Hand-over note after the visit to the marine research institute

The institute runs a three-person deep-diving research submersible and takes it to trade fairs and schools. It wants a powered cutaway exhibition model at 1:5, open on the starboard side, so that visitors see the vehicle's frame, the crew cabin and the coloured equipment. The real vehicle is 8.2 m long. The institute supplies its hull lines and the equipment layout. We expect to build three a year.

What it must do:
- Seven propellers (four at the stern, one on each side, one across the bow) each run ahead, stop and run astern on their own, at no more than 250 rpm so that the blades can be followed.
- A finger in a propeller must feel less than 10 N.
- Both side thrusters swing through 180 degrees, from ahead through upright to astern, and back off if they meet a hand.
- The bow lamps light.
- Both manipulator arms take any pose the demonstrator chooses and keep it with a 20 g sample in the hand.
- Visitors will pull at arms and side thrusters. 30 N must not break them.

Limits:
- Everything, with stand and controls, fits a space 2.2 m long, 1.2 m wide and 0.9 m high, in any pose.
- 80 kg at most. Four people lift it without tools, and it must not sag visibly.
- 230 V, 50 W, from a standard C13 cord. Only extra-low voltage may enter the hull. Exposed metal on the mains side is earthed to within 0.1 ohm at 25 A.
- Dry halls, at room temperature.
- Motors and drives can be changed without cutting the hull open.

This is a premium piece: finish and reliability come before cost, but it is not a blank cheque.

We build it ourselves as exhibition model makers. We have no laminating room for glass fibre, and three a year will not pay for hard moulds.

# The design

**1. What the scale and the visitors fix**

At 1:5 the vehicle is 8.2 / 5 = 1.64 m long. I allow about 40 kg for it and 71 kg for everything, so each of four carriers lifts 18 kg. The load cases are the lift by the board's ends, 30 N at an arm's hand and 30 N on a side thruster.

**2. A hull with one side missing needs a skeleton**

The opening is 891 mm long and up to 478 mm high. A self-supporting shell would lose most of one side there, just where the equipment hangs. So a welded aluminium truss carries everything and is also the frame on show.

Its cross frames are 15 mm plate in 6061-T6. The posts' 10 mm pins enter the plate edges and leave 2.5 mm each side; thinner plate would leave too little. The main rails are 25 x 15 mm bar with 2 mm dados that place the frames for welding.

**3. A smooth skin over an inexact weldment**

Glass laminate is out, and a printed skin would put many joints under the paint. The fairing is vacuum-formed from 3 mm ABS in two halves. Each half's sections are centred 9 mm past the seam, which gives the plug its draft. The tail cone is printed nylon with sockets for fins and thruster struts.

A welded truss and a formed shell will not agree to a millimetre, so the skin has no hard seat:
- Each lug takes none to six 1 mm washers, nominally three.
- Keel pads, arm knees and tilt housings stand 3 mm off the skin in adhesive paste.
- The tail cone's 4.2 mm screws pass 10 mm holes, which gives 2.9 mm each way.

The deck is a separate forming held by four screws. It is the way in for service.

**4. Standing and being carried**

Four bent brass posts, 25 mm thick, hold the hull 82 mm above the board. Each head stands 65 mm inboard of its foot. If the aft pair carried all 40 kg, each pin would see at most 196 N x 65 mm = 12.8 N m, or 130 MPa on its 98 mm³ section modulus. A steel pin bears that.

An 18 mm plywood board alone, lifted at handles 1,830 mm apart, would sag about 20 mm. A frame of 60 x 30 x 2 mm aluminium tube under it brings that to about 3 mm.

**5. Seven propellers that cannot hurt**

One motor with shafts and clutches could not reverse seven propellers independently in this space. Each gets its own 12 V, 200 rpm micro gear motor in its pod. In air the blades need almost nothing. The driver limits current to 0.1 A, which gives 0.026 N m: 1.7 N at the tip of the smallest propeller and 4.7 N at its hub.

**6. Tilting a thruster with a wire through its axis**

A servo straight on the tilt axis would block the propeller motor's lead. So the servo sits beside a hollow 8 mm brass shaft and turns it through equal 40-tooth gears, and the lead runs through the 4 mm bore.

A 0.15 kg pod 20 mm out of balance needs 0.03 N m; the servo stalls at 1 N m. A 30 N push at the pod, 53 mm from the outer bush, bends the shaft with 1.6 N m, or 34 MPa.

Servo, gears and bushes share one printed carrier, so the mesh is set on the bench. The unit lifts out through the deck opening.

**7. Arms that stay where they are put**

A micro motor would fit the 14 mm links, but even stalled it gives only about 0.05 N m. With 0.3 kg centred 0.2 m out and the sample at 0.4 m, the shoulder needs 0.67 N m. So the arms are posed by hand against friction. Disc springs press the shoulder's nylon washers with 1,100 N; two faces at 4.4 mm mean radius give 0.96 N m even at a friction of 0.1.

Steel pins end the main swings. With 30 N at 0.43 m, the two yaw pins press the nylon bracket with 12 MPa. Sideways, the 16 x 6 mm neck of the shoulder eye sees 131 MPa, about half its yield.

**8. Mains in steel, 12 V in the hull**

Two folded steel boxes on the board hold the controls. The left has the inlet, an enclosed 12 V, 4.2 A supply and eight toggles; the right has the tilt buttons. Earth wires on welded studs link both chassis and both covers, and toothed washers bite bare metal at the toggles.

With everything jammed, the motors and lamps take 0.85 A and the servos 2 x 1.25 A, 3.35 A in all. An eight-core cable serves the stern and a fourteen-core one the bow. Both end in numbered plugs on junction boards.

**How it is made, at three a year**
- Frames and shelves: laser-cut aluminium. Rails: sawn bar. Threads and pin holes in the frames are drilled after welding, so distortion does not move them.
- Fairing, deck and cabin domes: ABS formed over plugs; one plug serves both domes.
- Brackets and most dummy equipment: powder-printed nylon. The boxes are hollow, with openings for the powder.
- Propellers, ducts and lifting eyes: printed resin.
- Arm links: milled aluminium. Stern and side pods and shafts: turned. Posts and skids: bent rod.
- Bought: motors, servos, supply, switches, bushes, springs and fasteners.

**Order of assembly**
1. Weld, drill and paint the truss.
2. Dry-fit the fairing, choose the shims, set tail cone and pads, and spot the holes.
3. Fit the equipment, crew sphere, junction boards and tilt housings.
4. Butter the adhesive beds, close the halves and bond in the deck knees.
5. Lower the tilt units through the deck; add side pods, bow tunnel, stern thrusters and fins.
6. Fit skids, posts and arms, then bolt the vehicle to its board.
7. Fit boxes and cables, test the earth, try every circuit and screw on the deck.

**Check against the brief**
- Scale 1:5, starboard side open: met.
- Space, 2.2 x 1.2 x 0.9 m: met. The board is 1,970 x 960 mm and the top stands at 770 mm. Arms at full stretch make it about 1.99 m long and 1.06 m wide.
- Mass: 71 kg by estimate, perhaps a few kilograms more; to be weighed against 80.
- Lift and sag: met, at 18 kg each and about 3 mm.
- Propellers: met, at 200 rpm against 250, each with its own reversing switch, and 4.7 N at worst against 10.
- Tilt through 180 degrees: to be tested. It uses the servo's whole travel, with none spare. If that falls short, 42 teeth on the servo and 38 on the shaft give 199 degrees at the same centres.
- Backing off from a hand: to be tested, with the controller's program.
- Bow lamps: met, with four on their own toggle.
- Arms holding pose and sample: shoulder and elbow have margin; wrist and jaw are to be tested.
- 30 N pulls: the shoulder's neck bears it; the arm's fork cheeks, resin fingers and nylon bracket are to be tested. At the duct's tip, 54 mm out, 30 N makes 1.6 N m, over the servo's 1 N m, and drives it backwards. Unless the servo is rated for that, a stronger one or a slipping gear must go in. Its gears, the resin duct and the printed carrier are to be tested too.
- Supply: met in normal use through a C14 inlet, as 0.85 A and two free-running servos at 0.31 A make 18 W at 12 V. With everything jammed, 40 W at 12 V stays within 50 W only if the supply is at least 81% efficient. That isn't shown: check its data sheet, or lower the current limits.
- Only 12 V and less in the hull: met. Earth resistance: to be tested on each model.
- Dry halls: met; nothing is sealed.
- Changing motors and drives: met through pod ends, deck and cutaway. The price of the bonded skin is that the crew sphere and some larger pieces behind it stay in for good.
- Three a year without laminating or hard moulds: met.
- Finish and reliability: not shown. The filled seams need a painted sample, and the motors' brush life must be set against the institute's running hours.
- Cost: not costed; parts and hours must be priced before release.

design.py (build123d, millimetres) builds the pieces and their assembly, and ends with product, the parts list, where each made piece names the folder of its shop programs. Its other words: bodies: what moves as one, the first standing still; joins: how the copies of a body hold; joints: a tree, each at 0 in the pose drawn; flexible: thin and springy; stops: copies that meet at the end of a range; couples: gears, screws, belts and cables; order: each copy with the way it comes from, and how far; show: about six seconds of the product at work; yearly: how many are made in a year; spec: the ratings, loads, sizes and flows of such a product; drives: what moves each axis; tools: tool points with their payload; harnesses: wires and cables with their ends, holds and runs, cut to length. Part 1 of 5:

FILE: design.py
"""Cutaway exhibition model of the submersible on its carrying board. The bow is at +x, starboard at -y."""
import math
from collections import namedtuple
from functools import cache

from build123d import *


Bore = namedtuple("Bore", "at along d depth kind", defaults=["plain"])  # kind: plain, tap, tap through or ream
Bar = namedtuple("Bar", "start end w h start_cut end_cut", defaults=[0, 0])  # cuts: the direction that each end faces
Flange = namedtuple("Flange", "side reach leg")  # side: direction from the middle; reach: to where the bend starts
PITCH = {1.6: 0.35, 2: 0.4, 3: 0.5, 4: 0.7, 5: 0.8, 6: 1, 8: 1.25}  # ISO 261, coarse
CLEAR = {1.6: 1.8, 3: 3.4, 4: 4.5, 6: 6.6, 8: 9}  # ISO 273
PILOT = {2.2: 1.7, 2.9: 2.3, 3.5: 2.8, 4.2: 3.3}  # for ISO 1478 tapping screws
UP, DOWN, FORE, AFT, PORT, STARBOARD = (0, 0, 1), (0, 0, -1), (1, 0, 0), (-1, 0, 0), (0, 1, 0), (0, -1, 0)
SIDES = (-1, 1)  # starboard, port
BOND, TRIM = 0.05, 0.08  # glue line; fitting allowance at a formed shell's trimmed edge
FIT, PIN_PLAY, PASSAGE = 0.15, 0.04, 3  # play a side in a printed seat; of a pin in retaining compound; room where a welded or bent piece passes a shell
BED, LAP_BED = 3, 1  # paste adhesive between the fairing and what is screwed to the welded truss; round the tail cone's lap
SHIM, SHIM_D = 3, 12  # a pack of none to six 1 mm washers, chosen in the dry fit

# Board and its frame
BOARD_L, BOARD_W, BOARD_T = 1970, 960, 18
GROOVE_L, GROOVE_W, GROOVE, GROOVE_DEPTH, GROOVE_R = 1890, 846, 6, 2, 12
PLINTH_L, PLINTH_W, PLINTH_H, PLINTH_B, PLINTH_WALL = 1740, 860, 60, 30, 2
PLINTH_TIES = (-110, 440)  # cross tubes beside the posts
PLINTH_SCREWS = (-780, -260, 260, 780)
BOARD_Z = PLINTH_H + BOARD_T
HANDLE_X, HANDLE_Y, HANDLE_PITCH, HANDLE_H, HANDLE_FOOT, HANDLE_BAR = 915, 272, 160, 38, 14, 8
POST_D, POST_Y, POST_FOOT, POST_R, POST_LEAN, POST_TOP = 25, 163, 45, 60, 35, 95
POST_PIN_D, POST_PIN_L, POST_PIN_IN, POST_LOCK = 10, 90, 20, 62  # a post slides onto its pin in the truss and is locked by a set screw

AXIS_Z, TAIL_Z, DECK_Z, WALL = 452, 448, 712, 3
HULL_R = 292
LAP = 9  # each half's sections are centred this far past the seam, which gives the plug its draft
DECK_RISE = 1.4  # the deck is the hull's crown, so much higher
SEAM_X, TAIL_X = -680, -850  # the tail cone is a piece of its own, and its seam is filled
HULL_ROWS = [  # control sections of the round body: x, keel, crown, half width
    (-910, 424, 472, 24), (-855, 403, 493, 45), (-780, 371, 525, 77), (-680, 328, 568, 120), (-580, 285, 611, 163), (-480, 242, 654, 206),
    (-380, 210, 693, 243), (-280, 178, 721, 272), (-180, 160, 744, 283), (-80, 160, 744, 283), (40, 160, 744, 283), (160, 160, 744, 283),
    (270, 160, 744, 283)]
BOW_NET = [  # control points of chin and brow, keel to crown; the last row is the stem
    [(349, 0, 157), (348, 71, 166), (348, 131, 189), (348, 184, 223), (353, 228, 269), (358, 263, 326), (363, 283, 386), (362, 290, 443),
     (362, 287, 499), (367, 270, 565), (370, 233, 630), (373, 184, 680), (375, 130, 715), (378, 70, 738), (380, 0, 747)],
    [(415, 0, 165), (412, 69, 173), (405, 127, 194), (400, 178, 226), (405, 225, 272), (416, 262, 333), (426, 280, 396), (427, 283, 435),
     (429, 285, 472), (446, 271, 547), (462, 231, 624), (472, 179, 680), (481, 126, 715), (485, 68, 738), (489, 0, 747)],
    [(463, 0, 172), (458, 68, 181), (442, 123, 198), (431, 175, 227), (429, 222, 273), (433, 258, 336), (447, 276, 401), (457, 281, 437),
     (462, 280, 465), (504, 271, 531), (536, 231, 616), (554, 174, 680), (566, 120, 715), (575, 65, 737), (579, 0, 745)],
    [(485, 0, 179), (485, 63, 185), (471, 115, 200), (458, 170, 231), (450, 214, 280), (450, 249, 342), (466, 266, 408), (478, 270, 449),
     (489, 264, 465), (552, 267, 522), (604, 230, 605), (622, 168, 675), (633, 114, 710), (640, 59, 731), (641, 0, 738)],
    [(495, 0, 183), (498, 58, 192), (497, 101, 203), (482, 147, 246), (480, 180, 298), (486, 204, 356), (503, 218, 421), (519, 220, 466),
     (534, 218, 475), (614, 235, 537), (681, 215, 601), (686, 153, 667), (684, 104, 701), (685, 52, 720), (680, 0, 727)],
    [(499, 0, 187), (503, 48, 197), (514, 87, 213), (511, 108, 259), (524, 122, 313), (542, 129, 371), (565, 135, 434), (578, 138, 479),
     (590, 135, 491), (672, 161, 556), (740, 164, 608), (735, 123, 658), (723, 85, 688), (715, 45, 707), (707, 0, 716)],
    [(502, 0, 189), (508, 34, 200), (517, 70, 225), (534, 86, 266), (553, 86, 319), (577, 86, 376), (601, 86, 439), (620, 91, 489),
     (621, 91, 506), (698, 104, 563), (766, 107, 613), (763, 86, 651), (746, 60, 679), (732, 33, 697), (720, 0, 708)],
    [(503, 0, 191), (511, 18, 203), (520, 38, 230), (535, 55, 271), (556, 63, 324), (579, 66, 382), (603, 67, 443), (625, 71, 494),
     (628, 64, 507), (710, 57, 564), (780, 56, 615), (777, 45, 648), (759, 31, 674), (742, 17, 691), (726, 0, 704)],
    [(504, 0, 192), (512, 0, 204), (523, 0, 230), (540, 0, 271), (561, 0, 324), (584, 0, 381), (608, 0, 441), (627, 0, 490),
     (631, 0, 505), (714, 0, 564), (784, 0, 615), (782, 0, 647), (764, 0, 673), (744, 0, 689), (728, 0, 702)],
]
CUTAWAY = [(368, 687, 12), (-170, 687, 500), (-395, 626, 450), (-523, 540, 110), (-523, 362, 110), (-385, 284, 450), (-150, 218, 500),
           (16, 218), (16, 209, 7), (83, 209, 7), (83, 218), (368, 218, 12)]  # the sill is notched under the pink box
SPIGOT_L, NECK_R, NECK_FLANGE, NECK_BOSS_D, NECK_BOSS_L = 30, 124, 6, 14, 24  # the tail cone laps into the fairing and goes on to the bulkhead
NECK_SCREW_R, NECK_SCREW_ANGLES = NECK_R - NECK_BOSS_D / 2 - 1, (45, 135, 225, 315)
NECK_HOLE_D, NECK_WASHER_D, NECK_WASHER_T = 10, 18, 2  # the cone floats 2.9 each way on the bulkhead until the fairing has placed it
STRIP_W, STRIP_T = 24, 2  # flat backing strips inside the seam of the halves, warmed and bent in the hull itself
STRIPS = {  # corners of the centre line: x, z, radius
    "stem": [(407, 172), (455, 179, 310), (500, 190, 40), (523, 245, 60), (627, 506, 44), (652, 526, 70), (739, 589, 70), (772, 618, 41), (775, 634)],
    "keel": [(-370, 212), (-223, 167, 650), (-101, 165, 750), (344, 165, 700), (389, 170)],
    "aft keel": [(-643, 318), (-481, 248, 1400), (-389, 218)],
    "crown": [(-368, 690), (-441, 665, 1850), (-643, 578)]}
DECK_BLOCK_W, DECK_END_SCREWS, DECK_PLAY = 60, (-280, 675), 0.2  # a block bridges the seam under each end of the deck
AFT_DECK_BLOCK = [(-340, 690), (-268, 706), (-268, 750), (-340, 750)]
FORE_DECK_BLOCK = [(660, 710), (735, 678), (766, 636), (790, 636), (790, 750), (660, 750)]
DECK_KNEE_X, DECK_KNEE_L, DECK_KNEE_Y = (-70, 75, 220), 40, (104, 153)  # wedges from the top rails to the fairing's edge, with a lip under the deck
INSERT_D, INSERT_L, INSERT_HOLE_L = 5, 8, 10.5  # heat-set, M4
FIN_ROOT, FIN_TIP = (30, -854, -598, 28), (322, -838, -726, 12)  # span, trailing edge, leading edge, thickness
FIN_PINS = [(-775, 47), (-715, 73)]  # x, radius of the inner end
FIN_PIN_D, FIN_PIN_L, SOCKET_D, SOCKET_L = 10, 60, 18, 12  # sockets of pins, struts and stanchions
TUNNEL_X, TUNNEL_Z, TUNNEL_D, TUNNEL_WALL, TUNNEL_MOTOR_Y = 612, 648, 78, 2, 12
STANCHION_D, STANCHION_L = 9, 52
STANCHIONS = [(x, s * y, top) for x, y, top in ((-245, 62, 756), (-31, 106, 755), (253, 106, 755), (502, 98, 755)) for s in SIDES]
BEACONS = [(-123, -14, 770), (556, -14, 768)]
CLEAT_BAR_D, CLEAT_BAR_L, CLEAT_BAR_DROP = 4, 35, 4  # across the heads of the six side stanchions
AERIAL = (-352, -16, 738)
LIFT_BLOCK_X, LIFT_EYE_X, LIFT_Y = 89, 556, 98
LIFT_BLOCK_L, LIFT_BLOCK_W, LIFT_BLOCK_H, RIDGE_H = 32, 24, 42, 55  # a ridge crosses the deck from block to block
TAG_EYE = (452, 553)  # x, z: for the steadying lines
VIEWPORT_D, VIEWPORT_T, VIEWPORT_BOLTS = 78, 7, 18
SIDE_VIEWPORT, FRONT_VIEWPORT_Z, SIDE_PANE, FRONT_PANE, PANE_T = (200, 410), 400, 24, 40, 4
LAMPS = [(48, 578), (212, 500)]  # y, z under the brow
LAMP_D, LAMP_NECK, LAMP_H = 13, 10, 8
CAMERA_X, CAMERA_Z = 718, 462

# Truss
PLATE, SHELF_T = 15, 5
BULKHEAD_X, BULKHEAD_R = -534, 171  # its front face
FRAME_X = (-392, -170, -35, 91, 385)
FRAME_AFT, FRAME_FORE = [x - PLATE / 2 for x in FRAME_X], [x + PLATE / 2 for x in FRAME_X]
POST_X = (-56, FRAME_X[4])
TRUSS_Y, TRUSS_H, AFT_TRUSS_Y, WAIST_Y, WAIST_TAIL_Y = 135, 236, 100, 232, 140
RAIL_H, WAIST_H, AFT_RAIL_H, BRACE = 25, 20, 20, 12
DADO, SLOT_PLAY = 2, 0.2  # frames sit in dados of the main rails, the sloping rails in slots of the bulkhead
AFT_RAIL_RISE, AFT_SLOPE = 222, 17  # from the hull's axis at frame 2; degrees
TRUSS_IN, TRUSS_OUT = TRUSS_Y - PLATE / 2, TRUSS_Y + PLATE / 2
AFT_IN, AFT_OUT = AFT_TRUSS_Y - PLATE / 2, AFT_TRUSS_Y + PLATE / 2
WAIST_IN, WAIST_OUT = WAIST_Y - PLATE / 2, WAIST_Y + PLATE / 2
UPPER_BRACE_X, UPPER_BRACE_RUN, BOW_BRACE_X, THIN_BRACE = (-152, -20), 96, 368, 8
UPPER_BAR_Z = 615  # top of the fore frame's upper cross bar
RING_R, RING_TOP = 222, 256  # frame 5, round the crew sphere
LUG_W, DECK_LUG_TOP, SKIN_SCREW_L = 16, 301.2 - SHIM, 16  # four screws hold the deck, which is the way in for service
HULL_LUGS = [(-1, -78), (1, -78), (1, -18), (1, 42)]  # for the fairing's screws: side, degrees above level
LUG_R, LUG_THREAD = HULL_R - WALL - SHIM - 2 * BOND, 14
KEEL_PAD_W, KEEL_PAD_T, KEEL_SCREW_Y, KEEL_SLOT, M4_WASHER_T = 120, 8, 25, 6, 0.8  # the pads are set up or down on their slots
KEEL_SCREW_Z = {0: 297, 4: 228}  # by frame
BAND_X, BAND_L, BAND_R, BAND_T, BAND_ANGLE, CHEEK_T = FRAME_FORE[3], 160, 291, 1.5, 105, 3
SKID_D, SKID_R, SKID_Z, SKID_TOP = 8, 32, 88, 230
FORE_SKID_X, AFT_SKID_X, AFT_SKID_TOP = (135, 255, 364), (-359, FRAME_X[1]), 286
SKID_TIE_Z = 125  # cross bars from skid to skid
SHELVES = {  # x0, x1, y0, y1, top
    "rack": (FRAME_FORE[1], FRAME_AFT[2], -WAIST_IN, -TRUSS_OUT, AXIS_Z),
    "cream": (-243, FRAME_AFT[1], -196, -AFT_OUT, AXIS_Z),
    "gold": (FRAME_FORE[1], -70, -TRUSS_IN, TRUSS_IN, AXIS_Z),
    "blue": (FRAME_FORE[2], FRAME_AFT[3], -70, 0, 380),
    "green": (-340, FRAME_AFT[1], -AFT_IN, AFT_IN, 287),
    "teal": (-500, FRAME_AFT[0], 10, AFT_IN, 308),
    "tray": (FRAME_FORE[1], FRAME_AFT[2], -214, -128, 0),
    "pink": (FRAME_FORE[2], FRAME_AFT[3], -188, -128, 253),
    "keel": (FRAME_FORE[2], FRAME_AFT[3], -80, 80, 241),
    "weight": (268, FRAME_AFT[4] - 8, -TRUSS_IN, -76, 241)}
TRAY_Z = (288, 330, 361)
PANEL_T = 2

# Crew sphere and dummy equipment
SPHERE, SPHERE_R, SPHERE_CUT = (358, 0, 467), 210, 150  # inside radius; the opening's plane
RIM_OD, RIM_ID, FLOOR_DROP = 312, 286, 130
CRADLE_ANGLES, CRADLE_SCREW_R = (110, 30, -35, -90), 231
GOLD, GOLD_R, BLUE, BLUE_R, TANK_WALL = (-104, -20, 514), 57, (33, -35, 467), 83, 2.5
VESSEL_D, VESSEL_L, VESSEL_Y = 37, 84, -229
GREEN_VESSEL, BLUE_VESSELS, RACK_Y = (-118, 476), [(-68, 478), (-68, 536)], -180
CREAM, CREAM_D, CREAM_L, STRAP_Y = (-210, -226, 487), 55, 170, -152
BOTTLE, BOTTLE_D, BOTTLE_H = (-354, -140, 373), 54, 133
BOTTLE_SEAMS, BOTTLE_SEAM_D, BOTTLE_SEAM_W = (22, 98), 52, 3  # of its end caps
GREEN_BOX, GREEN_BOX_SIZE = (-272, 0), (130, 176, 116)
TEAL_BOX, TEAL_BOX_SIZE = (-455, 52), (96, 72, 94)
KEEL_BOX, KEEL_BOX_SIZE = (28, 0), (100, 170, 105)
BOX_WALL, BOX_SCREW_X = 2, 30
PINK_BOX, PINK_SIZE, PINK_LEAN = (48, -190, 284), (62, 52, 108), 19
HOSE_FOOT, HOSE_D, HOSE_LEAN, HOSE_LEGS, HOSE_R, HOSE_BEND = (6, -190, 266), 7, 19, (124, 24), 20, 40

# Thrusters; the motors are N20 gear motors
MOTOR_W, MOTOR_H, MOTOR_GEARS, MOTOR_CAN, MOTOR_BACK, MOTOR_SCREWS = 12, 10, 9, 15, 27, 9
SHAFT_D, SHAFT_FLAT, SHAFT_L, POD_END = 3, 2.5, 10, 1.7
HUB_D, HUB_Z, HUB_SCREW_Z, HUB_NUT_Y, HUB_NUT_W, HUB_NUT_T = 11, 4, 7, 2.1, 4, 1.6
CAP_SCREW_Z = 2.5  # from the open end of a pod to the screw that holds its cap
STERN_X, STERN_R, STERN_TOE = -799, 128, 22.5  # the motor's face
STERN_POD_D, STERN_POD_L, POD_BORE, NOSE_D, NOSE_L = 26, 34, 17, 22, 31
STERN_DUCT = [(43, 28), (44.5, 28), (48.5, -2, 20), (48.5, -8, 1.5), (44.5, -8, 1.5), (43, 0, 10)]
STRUT_D, STRUT_L, STRUT_Z, STRUT_START = 10, 67, -19, 9
LEAD_HOLE = (-699, 112)  # x, radius: where a stern motor's lead enters the tail cone
TILT_X, TILT_Y, TILT_Z, TILT_POSE = 437, 303, 431, 37  # the duct stands so far above astern
SIDE_POD_D, SIDE_POD_L, SIDE_BORE, SIDE_PIVOT, SIDE_TAIL_L = 20, 54, 16, 34, 22
SIDE_DUCT = [(17.5, 20), (19, 20), (20, 12, 10), (20, -8, 1.5), (17.5, -8)]
TILT_SHAFT_D, TILT_BORE, TILT_MOUTH, TILT_HEAD_D, TILT_HEAD_L, END_PLAY = 8, 4, 6, 12, 3, 0.3
POD_SOCKET_D, POD_SOCKET_FLOOR, POD_SOCKET_END, POD_SCREW_Z = 14, 24, 39, 27  # from the pod's axis
LEAD_SLEEVE_BORE, LEAD_SLEEVE_L = 2, 10  # grips the motor's lead in the outer mouth of the tilt shaft
TILT_BOSS, BUSH_OD, BUSH_L, BUSH_FLANGE = (229, 250), 10, 5.5, 15
GEAR_TEETH, GEAR_W, GEAR_Y, GEAR_HUB_D, GEAR_L, BACKLASH = 40, 5, TILT_BOSS[1] + 1, 18, 12, 0.15  # module 1
SERVO_L, SERVO_W, SERVO_AXIS, SERVO_UP, SERVO_DOWN, SERVO_EARS, SERVO_EAR_T = 40.4, 20, 10.1, 10, 26.7, 54.5, 2.5
SERVO_SPLINE, SERVO_TOP, SERVO_Y, SERVO_LEAN = 5.9, 15.4, GEAR_Y - 12, 18  # the servo stands two teeth ahead of upright over the shaft
HORN_D, HORN_T, HORN_TOP, HORN_SCREWS = 20, 2.5, 16.5, 14  # aluminium disc horn on the 25-tooth spline
HOUSING_SCREWS = [(230, 398), (230, 495)]  # y, z in the ring frame
HOUSING_FACE, HOUSING_Y, HOUSING_FOOT, HOUSING_PAD = 411, (215, 250), 390, (410, 480)  # its pad holds the fairing clear of the duct
CARRIER_SEAT, CARRIER_LEAN = (402, 230, 545), 40  # the carrier of servo, gears and shaft is screwed to a seat that faces the open deck
CARRIER_CAP, CARRIER_RIB, CARRIER_SCREWS, CARRIER_KEY, MESH_PLAY = (30, 10), 10, 16, (4, 3), 0.6
CARRIER_FOOT, FOOT_PIN_D, FOOT_PIN_L, FOOT_PIN_OUT = (432, 240, 404), 6, 14, 5  # its foot slides onto a pin in the housing's ledge
SERVO_HOLES = [(x, y) for x in (-34.85, 14.65) for y in (-5, 5)]  # standard servo, 49.5 x 10

# Manipulators
ARM_X, ARM_Y, BRACKET_Z, BRACKET_W, BRACKET_DECK = 570, 150, 250, 60, 13
BRACKET_SIDE = [(450, 216), (566, 216), (603, BRACKET_Z - 3), (603, BRACKET_Z), (450, BRACKET_Z)]
BRACKET_POCKET_X, BRACKET_BOLTS, BRACKET_NUT_X = 500, [(129, 230), (144, 230)], 422  # y, z: through the fairing into a knee on the ring frame
ARM_KNEE = [(123, 219), (158, 219), (166, 256), (150, 292), (118, 292), (118, 228)]  # y, z
KNEE_SCREWS = [(127, 254), (155, 256), (141, 284)]
M6_NUT_W, M6_NUT_T, M6_WASHER_D, M6_WASHER_T = 10, 5.2, 12, 1.6  # ISO 4032, ISO 7089; the bolts get 1.4 N m, for 15 MPa under the washers
COLUMN_D, COLUMN_H, SHOULDER_OFFSET, SHOULDER_H, COLUMN_PIN_X = 22, 32, 28, 24, 4
YAW_FOOT_D, YAW_FOOT_T, YAW_SPIGOT_D, YAW_BUSH_OD = 48, 5, 12, 14  # the column's foot lies flush in the bracket, and its spigot runs in a bush
YAW_BUSH_L = 6  # it lies in the middle of the bracket's web, clear of foot and washer
YAW_WASHER_D, YAW_WASHER_T, YAW_SPRING_H = 37, 3, 3.45  # ISO 7093 M12 and three DIN 2093 C 25 disc springs in series
YAW_END = BRACKET_DECK + YAW_WASHER_T + YAW_SPRING_H  # under the bracket's top; the screw's washer seats here, on metal, and so sets the spring
UPPER_W, KNEE, ELBOW = 22, 180, (29, 216)
LINK, TONGUE, WASHER_T = 14, 6, 0.5
LARGE_SPRING_H, SMALL_SPRING_H = 1.3, 0.55  # disc and wave springs are drawn flat, at their fitted height
WAVE_SPRING_D = 9.5  # as wide as a finger's hub
FORK = TONGUE + 2 * WASHER_T
SHOULDER_FORK, ELBOW_FORK, ELBOW_TONGUE, WRIST_FORK = 27, 27, 30, 14  # lengths from the pivots
FOREARM_L, KNUCKLE_L, KNUCKLE_STOP, WRIST_L = 108, 20, 7.2, 21
PALM_W, PALM_BASE, PALM_L, FINGER_TEETH, FINGER_L = 26, 5, 16, 12, 25
STOP_D, STOP_R, STOP_PLAY, YAW_STOP_R, YAW_PIN_L = 6, 14, 0.2, 18, 10  # stop pins end in seats of their own shape
YAW_RANGE, SHOULDER_RANGE, ELBOW_RANGE, JAW_RANGE = 60, 120, 150, 35
ELBOW_HEADING = math.degrees(math.atan2(ELBOW[1] - KNEE, ELBOW[0]))
SHOULDER_STOP, ELBOW_STOP = 90, ELBOW_HEADING + 180  # the pins stand on the upper arm's centre line
WRIST_RANGE = round(2 * math.degrees(math.atan(KNUCKLE_STOP / (LINK / 2))), 1)
RAM_X, RAM_D, RAM_Z = 506, 12, 264
BASKET_X, BASKET_Z, BASKET_L, BASKET_H, BASKET_T = 562, 230, 56, 18, 1

# Switch boxes and circuit boards
CASE_X, CASE_Y, CASE_L, CASE_W, CASE_T = (-245, 101), -348, 346, 115, 1.5
PCB_T, PILLAR_H, SPACER_H, TOGGLE_H, TOGGLE_WASHER_T = 1.6, 55, 6, 9.7, 0.7
CASE_H = 2 * CASE_T + PILLAR_H + PCB_T + TOGGLE_H
CASE_FLOOR, PCB_Z = BOARD_Z + CASE_T, BOARD_Z + CASE_T + PILLAR_H
VENT_X, VENT_PITCH, VENTS, VENT_Z, VENT_D = -399, 15.8, 20, (102, 122), 4
TOGGLES = [(-206 + 17.5 * k, -341) for k in range(8)]
TOGGLE_PINS, LED_PINS = 4.7, 2.54
GREEN_LEDS, RED_LEDS = [(TOGGLES[k][0], -366) for k in (0, 1, 7)], [(TOGGLES[k][0], -366) for k in (2, 3)]
BUTTONS = [(x, -362) for x in (23, 71, 94.5, 118, 188.5, 212, 235.5)]
TILT_LEDS = [(141.5, -362), (259, -362)]
BUTTON_PINS = (12.5, 5)
GLAND_X, GLAND_Z, GLAND_D = (-230, 150), 131, 16  # M16 x 1.5
LINK_HOLE_Z, INLET_Z, INLET_CUT = 100, 108, (47.5, 27.5)  # IEC 60320 C14 with fuse and switch
SUPPLY_X, SUPPLY_Y, SUPPLY_SIZE, SUPPLY_PITCH, SUPPLY_BLOCK = -286, -344, (99, 82, 30), 9.5, 17
SUPPLY_SCREWS = [(sx * 37, sy * 31) for sx in SIDES for sy in SIDES]  # they may enter 2 deep
EARTH_STUDS = [  # the sheet that each is welded to, x, y, and the rings under each nut above its base nut
    ("Left chassis", -385, -387, (1, 2)), ("Left cover", -300, -386, (1,)), ("Left chassis", -128, -378, (1,)),
    ("Right chassis", -22, -378, (2,)), ("Right cover", -50, -385, (1,))]
EARTH_STUD_L, STUD_FLANGE, RING_T, EARTH_NUT_T = 16, 1, 0.8, 3.2
CASE_SCREW_X, CASE_SCREW_Y, TAB_X, TAB_DROP = 130, 40, 140, 11
Pcb = namedtuple("Pcb", "centre size holes")
DRIVER_PCB = Pcb((-166, -358), (180, 82), [(-85, -36), (-48, 36), (76, -36), (76, 36)])
TILT_PCB = Pcb((138, -352), (260, 66), [(-125, -28), (-125, 28), (120, -28), (120, 28), (-30, -28), (50, -28)])
FORE_PCB = Pcb((440, 0), (80, 112), [(-35, -51), (-35, 51), (35, -51), (35, 51)])
AFT_PCB = Pcb((-30, 372), (70, 44), [(-30, -17), (-30, 17), (30, -17), (30, 17)])
TRAY_T, BULKHEAD_LEAD_Z, BULKHEAD_LEAD_D = 3, 418, 36

# Rubber-lined P-clip of the grey cable
P_CLIP_D = 7  # diameter of the cable, pipe or hose that it holds
P_CLIP_W = 12  # width of the steel band
P_CLIP_T = 0.8  # thickness of the band
P_CLIP_LINER = 1.5  # thickness of the rubber under the band
P_CLIP_BEND = 1.5  # inner radius of the upper leg's bend
P_CLIP_HOLE = 5.3  # screw hole
P_CLIP_HX = 12.0  # from the bundle's axis to the screw
P_CLIP_END = 18.0  # from the bundle's axis to the legs' end
P_CLIP_RUN = 4.36  # straight rubber on the lower leg
P_CLIP_ARC = 278  # how far the rubber goes round the loop
P_CLIP_WIDE = 14.4  # width over the rubber
CLIP_AT, CLIP_H, CLIP_LEGS = 60, P_CLIP_D / 2 + P_CLIP_LINER + P_CLIP_T, 2 * P_CLIP_T + 0.2  # along the tail brace; heights of the cable and of the washer's seat


# ---------------------------------------------------------------- sketches and features that many pieces share
BASE, HANGING = (Align.CENTER, Align.CENTER, Align.MIN), (Align.CENTER, Align.CENTER, Align.MAX)
CUT = Mode.SUBTRACT


def polar(radius, degrees, about=(0, 0)):
    return about[0] + radius * math.cos(math.radians(degrees)), about[1] + radius * math.sin(math.radians(degrees))


def flipped(point, side=-1):
    return tuple(v * k for v, k in zip(point, (1, side, 1)))


def corner_path(corners):
    """The lines and arcs (start, end, radius; + is anticlockwise) round corners (u, v) or (u, v, radius)."""
    bends = []
    for before, corner, after in zip(corners[-1:] + corners[:-1], corners, corners[1:] + corners[:1]):
        at = Vector(*corner[:2])
        into, out = (at - Vector(*before[:2])).normalized(), (Vector(*after[:2]) - at).normalized()
        turn, radius = math.atan2(into.cross(out).Z, into.dot(out)), sum(corner[2:])
        back = radius * math.tan(abs(turn) / 2)
        bends.append((at - into * back, at + out * back, math.copysign(radius, turn)))
    path = [step for bend, following in zip(bends, bends[1:] + bends[:1]) for step in (bend, (bend[1], following[0], 0))]
    return [step for step in path if (step[1] - step[0]).length > 1e-6]


def outline(corners):
    with BuildSketch() as sketch:
        with BuildLine():
            for start, end, radius in corner_path(list(corners)):
                RadiusArc(start, end, -radius) if radius else Line(start, end)
        make_face()
    return sketch.sketch


def oblong(u0, u1, v0, v1, radius=0):
    return outline([(u0, v0, radius), (u1, v0, radius), (u1, v1, radius), (u0, v1, radius)])


def both_sides(corners):
    """A symmetric outline from its right half, bottom to top."""
    return corners + [(-c[0], *c[1:]) for c in reversed(corners)]


def punch(points, d):
    with Locations(*points):
        Circle(d / 2, mode=CUT)


def block(x0, x1, y0, y1, z0, z1, mode=Mode.ADD):
    with Locations((x0, y0, z0)):
        Box(x1 - x0, y1 - y0, z1 - z0, align=Align.MIN, mode=mode)


def rod(start, end, d, mode=Mode.ADD):
    run = Vector(end) - Vector(start)
    with Locations(Plane(Vector(start), z_dir=run).location):
        Cylinder(d / 2, run.length, align=BASE, mode=mode)


def spin(profile, mode=Mode.ADD):
    """Revolves corners (r, z) about z."""
    revolve(Plane.XZ * outline(profile), Axis.Z, mode=mode)


def pilot(bore):
    """Diameter and depth of the drill for a hole."""
    if bore.kind.startswith("tap"):
        return round(bore.d - PITCH[bore.d] + 0.01, 1), bore.depth + 3 * PITCH[bore.d]
    return (round(bore.d - 0.1, 1), bore.depth + 0.5) if bore.kind == "ream" else (bore.d, bore.depth)


def drill(bores):
    for bore in bores:
        d, depth = pilot(bore)
        steps = [(bore.d / 2, bore.depth)] * (d < bore.d)
        tool = outline([(0, -bore.d), (bore.d / 2, -bore.d), *steps, (d / 2, depth), (0, depth + 0.3 * d)])
        mouth = Plane(Vector(bore.at), z_dir=Vector(bore.along))
        revolve(mouth.location * (Plane.XZ * tool), Axis(bore.at, bore.along), mode=CUT)


def plate(sketch, thickness, bores=()):
    with BuildPart() as part:
        extrude(sketch, thickness, dir=UP)
        drill(bores)
    return part.part


def turned(profile, bores=()):
    with BuildPart() as part:
        spin(profile)
        drill(bores)
    return part.part


def folded(floor, flanges, t):
    """Sheet with flanges bent up square, at an inside radius of one thickness."""
    with BuildPart() as part:
        extrude(floor, t, dir=UP)
        for flange in flanges:
            turn, span = Rot(0, 0, flange.side - 90), flange.leg.bounding_box()
            edge = Plane.XZ.offset(-flange.reach) * oblong(span.min.X, span.max.X, 0, t)
            revolve(turn * edge, Axis((0, flange.reach, 2 * t), FORE).located(turn), 90)
            extrude(turn * (Plane((0, flange.reach + 2 * t, 2 * t), FORE, STARBOARD) * flange.leg), t)
    return part.part


def bent(corners, d):
    """Round bar along corners in the XZ plane."""
    path = corner_path(corners)[:-1]
    with BuildPart() as part:
        with BuildLine() as line:
            for start, end, radius in path:
                RadiusArc(start, end, -radius) if radius else Line(start, end)
        start, heading = path[0][0], path[0][1] - path[0][0]
        with BuildSketch(Plane((start.X, 0, start.Y), z_dir=(heading.X, 0, heading.Y))):
            Circle(d / 2)
        sweep(path=Plane.XZ * line.wire())
    return part.part


def gear_outline(teeth, phase=0):
    """Involute spur gear, module 1, 20 degrees, with a tooth at the angle phase."""
    base = teeth / 2 * math.cos(math.radians(20))
    involute = lambda r: math.tan(math.acos(min(base / r, 1))) - math.acos(min(base / r, 1))
    half = lambda r: math.degrees((math.pi / 2 - BACKLASH) / teeth + involute(teeth / 2) - involute(r))
    radii = (teeth / 2 - 1.25, teeth / 2, teeth / 2 + 1)
    with BuildSketch() as sketch:
        with BuildLine():
            for k in range(teeth):
                middle = phase + 360 * k / teeth
                rising, falling = [[polar(r, middle + s * half(r)) for r in radii] for s in SIDES]
                ThreePointArc(*rising)
                Line(rising[2], falling[2])
                ThreePointArc(*falling[::-1])
                Line(falling[0], polar(radii[0], middle + 360 / teeth - half(radii[0])))
        make_face()
    return sketch.sketch


def mirrored(part):
    with BuildPart() as other:
        add(mirror(part, Plane.XZ, mode=Mode.PRIVATE))
    return other.part


# ---------------------------------------------------------------- the skin
GIRTH = len(BOW_NET[0]) - 1


@cache
def hull_net():
    step = math.pi / GIRTH
    full = 3 / (2 + math.cos(step))  # control points stand outside the circle that they give
    net = [[(x, full * (half + LAP) * math.sin(k * step), (keel + crown - full * (crown - keel) * math.cos(k * step)) / 2) for k in range(GIRTH + 1)]
           for x, keel, crown, half in HULL_ROWS] + BOW_NET
    net.append([flipped(p) for p in net[-2]])
    return [[flipped(row[1]), *row, flipped(row[-2])] for row in net]


def net_point(along, around, rise):
    """A point of the cubic B-spline surface over the net."""
    def weights(t, count):
        first = min(int(t), count - 4)
        u = t - first
        return list(enumerate(((1 - u) ** 3, 3 * u**3 - 6 * u**2 + 4, -3 * u**3 + 3 * u**2 + 3 * u + 1, u**3), first))

    net = hull_net()
    shares = [(a * b / 36, net[i][j]) for i, a in weights(along, len(net)) for j, b in weights(around, GIRTH + 3)]
    x, y, z = (sum(share * point[k] for share, point in shares) for k in range(3))
    return Vector(x, y - LAP, DECK_Z + rise * (z - DECK_Z))


@cache
def skin(depth, rise=1):
    """The solid port half of the hull, lofted so deep under its outer face."""
    stem, sections = len(hull_net()) - 3, []
    for along in [k / 3 for k in range(3 * stem + 1)]:
        row, u = [], min(along, stem - 0.02)
        for v in [k / 2 for k in range(2 * GIRTH + 1)]:
            normal = (net_point(u, v + 0.01, rise) - net_point(u, v - 0.01, rise)).cross(net_point(u + 0.01, v, rise) - net_point(u - 0.01, v, rise))
            p = net_point(along, v, rise) - normal.normalized() * depth
            row.append(Vector(p.X if along else net_point(0, 0, rise).X, -LAP if along == stem or v in (0, GIRTH) else p.Y, p.Z))
        sections.append(row)
    side = Shell.make_loft([Wire([Edge.make_spline(row, parameters=list(range(len(row))))]) for row in sections]).face()
    stern, *rim = side.edges().sort_by(Axis.X)
    post = Edge.make_line(sections[0][0], sections[0][-1])
    return Solid(Shell([side, Face(Wire([stern, post])), Face(Wire([*rim, post]))]))


@cache
def on_skin(start, way, rise=1):
    """Where a line from outside meets the port skin, and the normal there."""
    side = skin(0, rise).faces().filter_by(GeomType.BSPLINE)[0]
    point, normal = min(side.find_intersection_points(Axis(start, way)), key=lambda hit: (hit[0] - Vector(start)).length)
    return point, normal if normal.dot(Vector(way)) < 0 else -normal


def fitted(blank, depth, mode, rise=1):
    """A symmetric blank across the seam, trimmed to the skin."""
    with BuildPart() as part:
        add(blank)
        split(bisect_by=Plane.ZX)
        add(skin(depth, rise), mode=mode)
        mirror(about=Plane.XZ)
    return part.part


def bedding(blank, gap=BED, across_seam=False):
    """The adhesive between the fairing and a piece that is trimmed from this blank."""
    with BuildPart() as part:
        add(blank)
        split(bisect_by=Plane.ZX)
        add(skin(WALL + BOND), mode=Mode.INTERSECT)
        add(skin(WALL + gap - BOND), mode=CUT)
        if across_seam:
            mirror(about=Plane.XZ)
    return part.part


# ---------------------------------------------------------------- fairing, deck and tail
def post_path():
    knee = (POST_Y, BOARD_Z + POST_FOOT + POST_R * math.tan(math.radians(POST_LEAN / 2)))
    return [(POST_Y, BOARD_Z), (*knee, POST_R), polar(POST_TOP + knee[1] - BOARD_Z - POST_FOOT, 90 + POST_LEAN, knee)]


def post_head(x, side):
    """The top face of a post, with z along it into the truss."""
    return Plane(flipped((x, *post_path()[-1]), side), FORE, flipped((0, *polar(1, 90 + POST_LEAN)), side))


def hull_screw_seats():
    return [Plane(flipped((x, *polar(HULL_R, angle, (-LAP, AXIS_Z))), side), FORE, flipped((0, *polar(1, angle)), side))
            for side, angle in HULL_LUGS for x in FRAME_X[2:4]]


def lamp_seats(side):
    hits = [on_skin((900, y, z), AFT) for y, z in LAMPS]
    return [Plane(flipped(point, side), z_dir=flipped(normal, side)) for point, normal in hits]


def fairing_bores(side):
    legs = [(x, TRUSS_Y, 0) for x in FORE_SKID_X] + [(x, AFT_TRUSS_Y, 0) for x in AFT_SKID_X]
    lines = [(leg, UP, SKID_D + PASSAGE) for leg in legs]
    lines += [(tuple(post_head(x, 1).offset(-POST_TOP).origin), tuple(post_head(x, 1).z_dir), POST_D + PASSAGE) for x in POST_X]
    lines += [((900, y, z), AFT, CLEAR[6]) for y, z in BRACKET_BOLTS]
    lines += [(flipped(AERIAL), DOWN, STANCHION_D + 2 * BOND)] * (side < 0)
    return ([Bore(flipped(on_skin(start, way)[0], side), flipped(way, side), d, 16) for start, way, d in lines]
            + [Bore(tuple(seat.origin), tuple(-seat.z_dir), LAMP_NECK + 2 * BOND, 6) for seat in lamp_seats(side)]
            + [Bore(tuple(seat.origin), tuple(-seat.z_dir), 5, 6) for seat in hull_screw_seats() if seat.origin.Y * side > 0])


def fairing_openings(side):
    with BuildSketch() as sketch:
        with Locations((TUNNEL_X, TUNNEL_Z)):
            Circle(TUNNEL_D / 2)
        with Locations((TILT_X, TILT_Z)):
            Circle(POD_SOCKET_D / 2 + PASSAGE)
        if side < 0:
            add(outline(CUTAWAY))
    return sketch.sketch


@cache
def fairing_shell():
    with BuildPart() as shell:
        block(SEAM_X + TRIM, 900, TRIM, HULL_R, 0, DECK_Z - TRIM)
        add(skin(0), mode=Mode.INTERSECT)
        add(skin(WALL), mode=CUT)
    return shell.part


def fairing(side):
    with BuildPart() as half:
        add(fairing_shell() if side > 0 else mirrored(fairing_shell()))
        extrude(Plane.XZ * fairing_openings(side), HULL_R, dir=(0, side, 0), mode=CUT)
        add([Solid.make_cylinder(b.d / 2, 2 * b.depth, Plane(b.at, z_dir=b.along).offset(-b.depth)).rotate(Axis(b.at, b.along), 90) for b in fairing_bores(side)], mode=CUT)
    return half.part


def make_starboard_fairing():
    return fairing(-1)


def make_port_fairing():
    return fairing(1)


def seam_strip(name):
    path = corner_path(STRIPS[name])[:-1]
    with BuildPart() as strip:
        with BuildLine() as line:
            for start, end, radius in path:
                RadiusArc(start, end, -radius) if radius else Line(start, end)
        start, heading = path[0][0], path[0][1] - path[0][0]
        with BuildSketch(Plane((start.X, 0, start.Y), PORT, (heading.X, 0, heading.Y))):
            Rectangle(STRIP_W, STRIP_T)
        sweep(path=Plane.XZ * line.wire())
    return strip.part


def make_stem_strip():
    return seam_strip("stem")


def make_keel_strip():
    return seam_strip("keel")


def make_aft_keel_strip():
    return seam_strip("aft keel")


def make_crown_strip():
    return seam_strip("crown")


def under_deck_seam(blank):
    """A blank to port, trimmed to a glue line under the fairing and to a little play under the deck."""
    with BuildPart() as foot:
        add(blank)
        split(bisect_by=Plane.XY.offset(DECK_Z), keep=Keep.BOTTOM)
        add(skin(WALL + BOND), mode=Mode.INTERSECT)
    with BuildPart() as part:
        extrude(foot.faces().filter_by(Plane.XY).sort_by(Axis.Z)[-1], 40, dir=UP)
        add(skin(WALL + DECK_PLAY, DECK_RISE), mode=Mode.INTERSECT)
        add(foot.part)
    return part.part


def make_deck_knee():
    (lip, toe), foot = DECK_KNEE_Y, AXIS_Z + TRUSS_H
    with BuildPart() as blank:
        with BuildSketch(Plane.YZ):
            add(outline([(TRUSS_IN, foot), (toe, foot), (toe, DECK_Z + 5), (lip, DECK_Z + 5), (lip, DECK_Z - 4)]))
        extrude(amount=DECK_KNEE_L / 2, both=True)
    return under_deck_seam(blank.part)


def deck_block(corners, seat):
    with BuildPart() as blank:
        extrude(Plane.XZ * outline(corners), DECK_BLOCK_W / 2, dir=PORT)
    with BuildPart() as part:
        add(under_deck_seam(blank.part))
        mirror(about=Plane.XZ)
        rod(seat.origin, seat.offset(-SKIN_SCREW_L - 1).origin, INSERT_D, CUT)
    return part.part


def make_aft_deck_block():
    return deck_block(AFT_DECK_BLOCK, deck_end_seats()[0])


def make_fore_deck_block():
    return deck_block(FORE_DECK_BLOCK, deck_end_seats()[1])


def deck_end_seats():
    hits = [on_skin((x, 0, 900), DOWN, DECK_RISE) for x in DECK_END_SCREWS]
    return [Plane(point, PORT, (normal.X, 0, normal.Z)) for point, normal in hits]


def deck_height(x, y):
    return on_skin((x, abs(y), 900), DOWN, DECK_RISE)[0].Z


def deck_bores():
    holes = [(x, y, STANCHION_D + 2 * BOND) for x, y, _ in STANCHIONS + BEACONS] + [(x, 0, 5) for x in FRAME_X[2::2]]
    return [Bore((x, y, deck_height(x, y)), DOWN, d, 10) for x, y, d in holes] + [Bore(tuple(seat.origin), tuple(-seat.z_dir), 5, 10) for seat in deck_end_seats()]


def make_deck():
    with BuildPart() as deck:
        block(SEAM_X, 900, 0, HULL_R, DECK_Z + TRIM, 900)
        add(skin(0, DECK_RISE), mode=Mode.INTERSECT)
        add(skin(WALL, DECK_RISE), mode=CUT)
        mirror(about=Plane.XZ)
        add([Solid.make_cylinder(b.d / 2, 2 * b.depth, Plane(b.at, z_dir=b.along).offset(-b.depth)) for b in deck_bores()], mode=CUT)
    return deck.part


STANCHION = [(0, -STANCHION_L), (STANCHION_D / 2 - 0.5, -STANCHION_L), (STANCHION_D / 2, 0.5 - STANCHION_L), (STANCHION_D / 2, -6), (6, -4.5), (6, 0, 2), (0, 0)]


def make_stanchion():
    return turned(STANCHION)


CLEAT_BORE = Bore((STANCHION_D, 0, -CLEAT_BAR_DROP), AFT, CLEAT_BAR_D + 2 * BOND, 2 * STANCHION_D)


def make_cleat_stanchion():
    return turned(STANCHION, [CLEAT_BORE])


def backing_socket(slope):
    """Bonded under the skin, which falls toward +x by so many degrees."""
    with BuildPart() as socket:
        extrude(disc(SOCKET_D, STANCHION_D + 2 * FIT), SOCKET_L, both=True)
        split(bisect_by=Plane.XY.rotated((0, slope, 0)), keep=Keep.BOTTOM)
    return socket.part


def make_aft_stanchion_socket():
    return backing_socket(26)


def make_stanchion_socket():
    return backing_socket(32)


def make_beacon_socket():
    return backing_socket(7)


def make_aerial_socket():
    return backing_socket(18)


def lifting_fitting(x, corners, width, eye):
    with BuildPart() as fitting:
        with BuildSketch(Plane((x, LIFT_Y, DECK_Z), FORE, STARBOARD)):
            add(outline(corners))
            punch([eye[:2]], eye[2])
        extrude(amount=width / 2, both=True)
        add(skin(-BOND, DECK_RISE), mode=CUT)
    return fitting.part


def make_port_lifting_block():
    return lifting_fitting(LIFT_BLOCK_X, both_sides([(LIFT_BLOCK_L / 2, 2), (LIFT_BLOCK_L / 2, LIFT_BLOCK_H, 4)]), LIFT_BLOCK_W, (0, 35, 6))


def make_starboard_lifting_block():
    return mirrored(make_port_lifting_block())


def make_deck_ridge():
    end = LIFT_Y - LIFT_BLOCK_W / 2 - FIT
    with BuildPart() as ridge:
        with BuildSketch(Plane((LIFT_BLOCK_X, 0, DECK_Z), PORT, FORE)):
            with BuildLine():
                ThreePointArc((end, LIFT_BLOCK_H), (0, RIDGE_H), (-end, LIFT_BLOCK_H))
                Polyline((-end, LIFT_BLOCK_H), (-end, 0), (end, 0), (end, LIFT_BLOCK_H))
            make_face()
        extrude(amount=LIFT_BLOCK_L / 2, both=True)
        fillet(ridge.edges().filter_by(GeomType.CIRCLE), 4)
    return fitted(ridge.part, -BOND, CUT, DECK_RISE)


def make_port_lifting_eye():
    return lifting_fitting(LIFT_EYE_X, [(-26, 1), (13, 1), (13, 50, 10)], 7, (2, 20, 12))


def make_starboard_lifting_eye():
    return mirrored(make_port_lifting_eye())


def make_port_tag_eye():
    point, normal = on_skin((TAG_EYE[0], 400, TAG_EYE[1]), STARBOARD)
    with BuildPart() as eye:
        with BuildSketch(Plane(point, (0, -normal.Z, normal.Y), AFT)):
            add(outline([(-15, -3), (15, -3), (15, 2), (0, 17, 9), (-15, 2)]))
            punch([(0, 6)], 7)
        extrude(amount=3, both=True)
        add(skin(-BOND), mode=CUT)
    return eye.part


def make_starboard_tag_eye():
    return mirrored(make_port_tag_eye())


def tail_axis(turn):
    """On the tail's axis, with z turned from upright toward starboard."""
    return Pos(0, 0, TAIL_Z) * Rot(turn, 0, 0)


FIN_PLACES = [tail_axis(45 + 90 * k) for k in range(4)]
FIN_PIN_PLACES = [fin * Pos(x, 0, r) for fin in FIN_PLACES for x, r in FIN_PINS]
STERN_TURNS = (90, 0, 270, 180)  # starboard, upper, port, lower
STERN_PLACES = [tail_axis(turn) * Pos(STERN_X, 0, STERN_R) * Rot(0, -90 - STERN_TOE, 0) for turn in STERN_TURNS]
STRUT_PLACES = [place * Pos(-STRUT_START, 0, STRUT_Z) * Rot(0, -90, 0) for place in STERN_PLACES]
LEAD_PLACES = [tail_axis(turn) * Pos(LEAD_HOLE[0], 0, LEAD_HOLE[1]) * Rot(0, 150, 0) for turn in STERN_TURNS]


def spot(place, x=0, y=0, z=0):
    return tuple((place * Pos(x, y, z)).position)


NECK_SCREWS = [polar(NECK_SCREW_R, angle, (0, TAIL_Z)) for angle in NECK_SCREW_ANGLES]


def lap_blank():
    with BuildPart() as spigot:
        block(SEAM_X, SEAM_X + SPIGOT_L, -HULL_R, HULL_R, 0, DECK_Z)
    return spigot.part


def make_tail_bed():
    return bedding(lap_blank(), LAP_BED, across_seam=True)


def make_tail_cone():
    lap, end, mouth = SEAM_X + SPIGOT_L, BULKHEAD_X - SHELF_T - SHIM, NECK_R - NECK_BOSS_D - 2
    with BuildPart() as blank:
        block(TAIL_X, SEAM_X, -HULL_R, HULL_R, 0, DECK_Z)
    about = Plane((0, 0, TAIL_Z), FORE, STARBOARD), Axis((0, 0, TAIL_Z), FORE)
    with BuildPart() as hollow:
        revolve(about[0] * outline([(TAIL_X - 13, 0), (end, 0), (end, mouth), (end - NECK_FLANGE, mouth), (end - NECK_FLANGE, NECK_R - WALL),
                                    (lap - 4, NECK_R - WALL), (SEAM_X, 110.5), (SEAM_X - 9, 110.5), (TAIL_X - 13, 34, 22)]), about[1])
        for y, z in NECK_SCREWS:
            rod((end, y, z), (end - NECK_BOSS_L, y, z), NECK_BOSS_D, CUT)
        for x, _ in FIN_PINS:  # a cross from fin to fin
            with Locations(*[fin * Pos(x, 0, 0) for fin in FIN_PLACES[:2]]):
                Box(SOCKET_D, SOCKET_D, 2 * NECK_R, mode=CUT)
        for strut in STRUT_PLACES:
            rod(spot(strut), spot(strut, z=STRUT_L + 3), SOCKET_D, CUT)
    with BuildPart() as cone:
        add(fitted(blank.part, 0, Mode.INTERSECT))
        revolve(about[0] * outline([(TAIL_X, 0), (TAIL_X, 44), (TAIL_X - 18, 36, 24), (TAIL_X - 18, 0)]), about[1])
        add(fitted(lap_blank(), WALL + LAP_BED, Mode.INTERSECT))
        revolve(about[0] * oblong(lap, end, 0, NECK_R), about[1])
        add(hollow.part, mode=CUT)
        for y, z in NECK_SCREWS:
            rod((end, y, z), (end - NECK_BOSS_L, y, z), PILOT[4.2], CUT)
        for pin in FIN_PIN_PLACES:
            rod(spot(pin), spot(pin, z=FIN_PIN_L), FIN_PIN_D + 2 * FIT, CUT)
        for strut in STRUT_PLACES:
            rod(spot(strut), spot(strut, z=STRUT_L), STRUT_D + 2 * FIT, CUT)
        for lead in LEAD_PLACES:
            rod(spot(lead, z=-5), spot(lead, z=14), 4, CUT)
    return cone.part


def foil(span, trailing, leading, thickness):
    """A symmetric four-digit NACA section with a blunt trailing edge."""
    half = lambda s: 0.8 * s + 5 * thickness * (0.2969 * s**0.5 - 0.126 * s - 0.3516 * s**2 + 0.2843 * s**3 - 0.1036 * s**4)
    side = [(leading + s * (trailing - leading), half(s)) for s in ((k / 8) ** 2 for k in range(9))]
    points = side[:0:-1] + [(x, -y) for x, y in side]
    with BuildSketch(Plane.XY.offset(span)) as sketch:
        with BuildLine():
            Spline(*points)
            Line(points[-1], points[0])
        make_face()
    return sketch.sketch


def make_fin():
    room = lambda span, trailing, leading, thickness: foil(span - 4, trailing + 0.22 * (leading - trailing), leading - 8, thickness - 5.5)
    with BuildPart() as hollow:
        loft([room(*FIN_ROOT), room(*FIN_TIP)])
        for x, r in FIN_PINS:
            block(x - SOCKET_D / 2, x + SOCKET_D / 2, -SOCKET_D, SOCKET_D, 0, r + FIN_PIN_L + 6, CUT)
    with BuildPart() as fin:
        loft([foil(*FIN_ROOT), foil(*FIN_TIP)])
        add(hollow.part, mode=CUT)
        for x, r in FIN_PINS:
            rod((x, 0, r), (x, 0, r + FIN_PIN_L + 1), FIN_PIN_D + 2 * FIT, CUT)
        split(bisect_by=Plane.ZX)
        add(FIN_PLACES[3].inverse() * skin(-2 * BOND), mode=CUT)
        block(TAIL_X - 10, TAIL_X, 0, 5, 0, 48, CUT)  # clears the tail's cap
        mirror(about=Plane.XZ)
    return fin.part

def viewport_seat(side):
    if side:
        point, normal = on_skin((900, *SIDE_VIEWPORT), AFT)
        return Plane(flipped(point, side), z_dir=flipped(normal, side))
    point, normal = on_skin((900, 0, FRONT_VIEWPORT_Z), AFT)
    return Plane(point, PORT, (normal.X, 0, normal.Z))


def viewport_ring(side, pane):
    seat = pane / 2 + FIT
    with BuildPart() as ring:
        spin([(0, -5), (VIEWPORT_D / 2, -5), (VIEWPORT_D / 2, 4, 1), (VIEWPORT_D / 2 - 8, 4), (VIEWPORT_D / 2 - 10, VIEWPORT_T),
              (seat + 5, VIEWPORT_T), (seat, 1 + PANE_T), (seat, 1), (0, 1)])
        with BuildSketch(Plane.XY.offset(4)):
            with PolarLocations(VIEWPORT_D / 2 - 4.5, VIEWPORT_BOLTS):
                RegularPolygon(2, 6)
        extrude(amount=1.5)
    return viewport_seat(side).location * ring.part


def make_port_viewport():
    with BuildPart() as viewport:
        add(viewport_ring(1, SIDE_PANE))
        add(skin(-BOND), mode=CUT)
    return viewport.part


def make_starboard_viewport():
    return mirrored(make_port_viewport())


def make_front_viewport():
    return fitted(viewport_ring(0, FRONT_PANE), -BOND, CUT)


def disc(d, bore=0):
    with BuildSketch() as sketch:
        Circle(d / 2)
        if bore:
            Circle(bore / 2, mode=CUT)
    return sketch.sketch


def make_side_window():
    return plate(disc(SIDE_PANE), PANE_T)


def make_front_window():
    return plate(disc(FRONT_PANE), PANE_T)


LAMP_BEZEL = [(0, -5), (LAMP_NECK / 2 - 0.5, -5), (LAMP_NECK / 2, -4.5), (LAMP_NECK / 2, 0), (LAMP_D / 2, 0), (LAMP_D / 2, LAMP_H, 1), (0, LAMP_H)]
LAMP_BORE = Bore((0, 0, LAMP_H), DOWN, 5.1, LAMP_H + 6)


def make_lamp_bezel():
    return turned(LAMP_BEZEL, [LAMP_BORE])


def make_dummy_camera():
    with BuildPart() as camera:
        spin([(0, 4), (9, 4), (9, 16), (21, 16, 2), (21, 34, 2), (14, 38), (14, 115), (0, 115)])
        revolve(outline([(-20, 0), (20, 0), (20, 9), (24, 11), (24, 14), (12, 14), (12, 12), (-20, 12, 4)]), Axis.X)
    return fitted(Pos(CAMERA_X, 0, CAMERA_Z) * camera.part, -BOND, CUT)


# ---------------------------------------------------------------- thrusters
def motor_face_bores():
    return [Bore((s * MOTOR_SCREWS / 2, 0, POD_END), DOWN, CLEAR[1.6], POD_END + 0.5) for s in SIDES]


def pod_profile(d, length):
    return [(0, -length), (d / 2 - 0.3, -length), (d / 2, 0.3 - length), (d / 2, POD_END - 0.5), (d / 2 - 0.5, POD_END), (0, POD_END)]


def motor_room(bore, length):
    spin([(0, -length), (bore / 2, -length), (bore / 2, 0, 0.2), (0, 0)], CUT)
    drill([BOSS_BORE, *motor_face_bores()])


BOSS_BORE = Bore((0, 0, POD_END), DOWN, 4.2, POD_END + 0.5)
STERN_POD_BORES = [Bore((-STERN_POD_D / 2, 0, STRUT_Z), FORE, STRUT_D + 0.2, 8),
                   Bore((STERN_POD_D / 2, 0, CAP_SCREW_Z - STERN_POD_L), AFT, 2, 5, "tap through")]
SIDE_POD_BORES = [Bore((SIDE_POD_D / 2, 0, -SIDE_PIVOT), AFT, TILT_SHAFT_D + 0.1, 5),
                  Bore((0, SIDE_POD_D / 2, CAP_SCREW_Z - SIDE_POD_L), STARBOARD, 2, 2.5, "tap through")]


def pod(d, length, bore, cross_bores):
    with BuildPart() as part:
        spin(pod_profile(d, length))
        motor_room(bore, length)
        drill(cross_bores)
    return part.part


def make_stern_pod():
    return pod(STERN_POD_D, STERN_POD_L, POD_BORE, STERN_POD_BORES)


def make_side_pod():
    return pod(SIDE_POD_D, SIDE_POD_L, SIDE_BORE, SIDE_POD_BORES)


def make_pod_nose():
    spigot = POD_BORE / 2 - FIT
    return turned([(2, -NOSE_L), (4, -NOSE_L), (NOSE_D / 2, 9 - NOSE_L, 18), (NOSE_D / 2, 0), (spigot, 0), (spigot, 4.5), (spigot - 0.5, 5),
                   (6.5, 5), (6.5, 13 - NOSE_L), (2, 4 - NOSE_L)])


SIDE_POD_TAIL = [(0, -SIDE_TAIL_L), (7, -SIDE_TAIL_L, 6), (SIDE_POD_D / 2, -8, 20), (SIDE_POD_D / 2, 0), (SIDE_BORE / 2 - BOND, 0),
                 (SIDE_BORE / 2 - BOND, 5.5), (SIDE_BORE / 2 - 0.55, 6), (0, 6)]


def make_side_pod_tail():
    return turned(SIDE_POD_TAIL)


def make_stern_strut():
    return plate(disc(STRUT_D), STRUT_L)


def duct(profile, pod_d, vanes, vane_t):
    with BuildPart() as part:
        spin(profile)
        with BuildSketch(Plane.XY.offset(-6)):
            Circle(pod_d / 2 + vane_t)
            with PolarLocations(0, vanes):
                Rectangle(profile[0][0] + 1.8, vane_t, align=(Align.MIN, Align.CENTER))
            Circle(pod_d / 2 + FIT, mode=CUT)
        extrude(amount=7)
        rod((0, 0, HUB_SCREW_Z), (0, 2 * profile[0][0], HUB_SCREW_Z), 3.5, CUT)  # for the key of the hub's screw
    return part.part


def make_stern_duct():
    return duct(STERN_DUCT, STERN_POD_D, 5, 3)


def make_side_duct():
    return duct(SIDE_DUCT, SIDE_POD_D, 3, 2)


def propeller(d, chord):
    """Four right-handed blades whose pitch is one diameter."""
    sections = []
    for radius, width, thick in ((HUB_D / 2 - 2, 8, 4), (0.22 * d + 2, 0.8 * chord, 2.8), (0.38 * d, chord, 2), (0.48 * d, 0.7 * chord, 1.6)):
        with BuildSketch(Plane((radius, 0, 12), PORT, FORE)) as section:
            Ellipse(width / 2, thick / 2, rotation=math.degrees(math.atan(d / (2 * math.pi * radius))))
        sections.append(section.sketch)
    with BuildPart() as blade:
        loft(sections)
    with BuildPart() as part:
        spin([(0, HUB_Z), (HUB_D / 2, HUB_Z), (HUB_D / 2, 21, 5), (0, 21)])
        with PolarLocations(0, 4, 45):
            add(blade.part)
        extrude(shaft_section(0.1), SHAFT_L + 0.5, mode=CUT)
        rod((0, 0, HUB_SCREW_Z), (0, HUB_D / 2, HUB_SCREW_Z), 2.2, CUT)
        block(-HUB_NUT_W / 2 - FIT, HUB_NUT_W / 2 + FIT, HUB_NUT_Y - 2 * FIT, HUB_NUT_Y + HUB_NUT_T, HUB_Z, HUB_SCREW_Z + 2.4, CUT)  # pocket for an ISO 4032 M2 nut
    return part.part


def shaft_section(play=0):
    with BuildSketch() as sketch:
        Circle((SHAFT_D + play) / 2)
        add(oblong(-SHAFT_D, SHAFT_D, SHAFT_FLAT - (SHAFT_D - play) / 2, SHAFT_D), mode=CUT)
    return sketch.sketch


def make_stern_propeller():
    return propeller(82, 22)


def make_side_propeller():
    return propeller(32, 10)


def make_bow_propeller():
    return propeller(68, 18)


BOW_PLACE = Pos(TUNNEL_X, TUNNEL_MOTOR_Y, TUNNEL_Z) * Rot(90, 0, 0)
TUNNEL_LEAD_Y = 98


def tunnel_tube():
    with BuildPart() as tube:
        extrude(Plane((TUNNEL_X, 0, TUNNEL_Z), z_dir=PORT) * disc(TUNNEL_D - 2 * FIT, TUNNEL_D - 2 * TUNNEL_WALL), HULL_R)
        add(skin(0), mode=Mode.INTERSECT)
    return tube.part


def make_starboard_tunnel():
    return mirrored(tunnel_tube())


def make_port_tunnel():
    with BuildPart() as carrier:
        spin(pod_profile(NOSE_D, STERN_POD_L))
        reach = TUNNEL_D / 2 - TUNNEL_WALL / 2
        block(-1.5, 1.5, -reach, reach, -28, -6)
        boss = [(0, y, CAP_SCREW_Z - STERN_POD_L) for y in (0, 14)]
        rod(*boss, 4.8)
        rod(*boss, PILOT[2.2], CUT)
        motor_room(POD_BORE, STERN_POD_L)
    with BuildPart() as tunnel:
        add(tunnel_tube())
        add(BOW_PLACE * carrier.part)
        rod((TUNNEL_X, TUNNEL_LEAD_Y, TUNNEL_Z), (TUNNEL_X - TUNNEL_D, TUNNEL_LEAD_Y, TUNNEL_Z), 5, CUT)
        for z in (HUB_SCREW_Z, CAP_SCREW_Z - STERN_POD_L):  # the screws of hub and nose are reached from the deck
            rod(spot(BOW_PLACE, 0, NOSE_D, z), spot(BOW_PLACE, 0, TUNNEL_D, z), 5, CUT)
    return tunnel.part


POD_SOCKET = [(0, 7.5), (TILT_SHAFT_D / 2, 7.5), (TILT_SHAFT_D / 2, SIDE_POD_D / 2), (POD_SOCKET_D / 2, SIDE_POD_D / 2), (POD_SOCKET_D / 2, POD_SOCKET_END - 0.5),
              (POD_SOCKET_D / 2 - 0.5, POD_SOCKET_END), (0, POD_SOCKET_END)]
POD_SOCKET_WAY = Bore((0, 0, POD_SOCKET_END), DOWN, TILT_BORE, POD_SOCKET_END - 7)
POD_SOCKET_SEAT, POD_SOCKET_MOUTHS = (TILT_SHAFT_D + 0.05, POD_SOCKET_END - POD_SOCKET_FLOOR), (TILT_MOUTH, TILT_SHAFT_D + 1)
POD_SCREW_BORE = Bore((POD_SOCKET_D / 2, 0, POD_SCREW_Z), AFT, 3, 4, "tap through")
TILT_TIP, TILT_HEAD, JOURNAL = POD_SOCKET_FLOOR, TILT_Y - TILT_BOSS[0] + 1 + END_PLAY, TILT_SHAFT_D / 2 - 0.02  # from the pod's axis
TILT_END = TILT_HEAD + TILT_HEAD_L
TILT_SHAFT = [(0, TILT_TIP), (JOURNAL - 0.5, TILT_TIP), (JOURNAL, TILT_TIP + 0.5), (JOURNAL, TILT_HEAD), (TILT_HEAD_D / 2, TILT_HEAD), (TILT_HEAD_D / 2, TILT_END - 0.5),
              (TILT_HEAD_D / 2 - 0.5, TILT_END), (0, TILT_END)]
TILT_SHAFT_WAY = Bore((0, 0, TILT_END), DOWN, TILT_BORE, TILT_END - TILT_TIP + 1)
TILT_FLAT, TILT_FLAT_L, GEAR_SCREW_Z = 3.5, 4, 8.5
TILT_FLATS = (POD_SCREW_Z, TILT_Y - GEAR_Y - GEAR_SCREW_Z)


def countersink_ends(profile, diameters):
    for (_, z), d, inward in zip((profile[0], profile[-1]), diameters, (1, -1)):
        spin([(0, z), (d / 2, z), (0, z + inward * d / 2)], CUT)
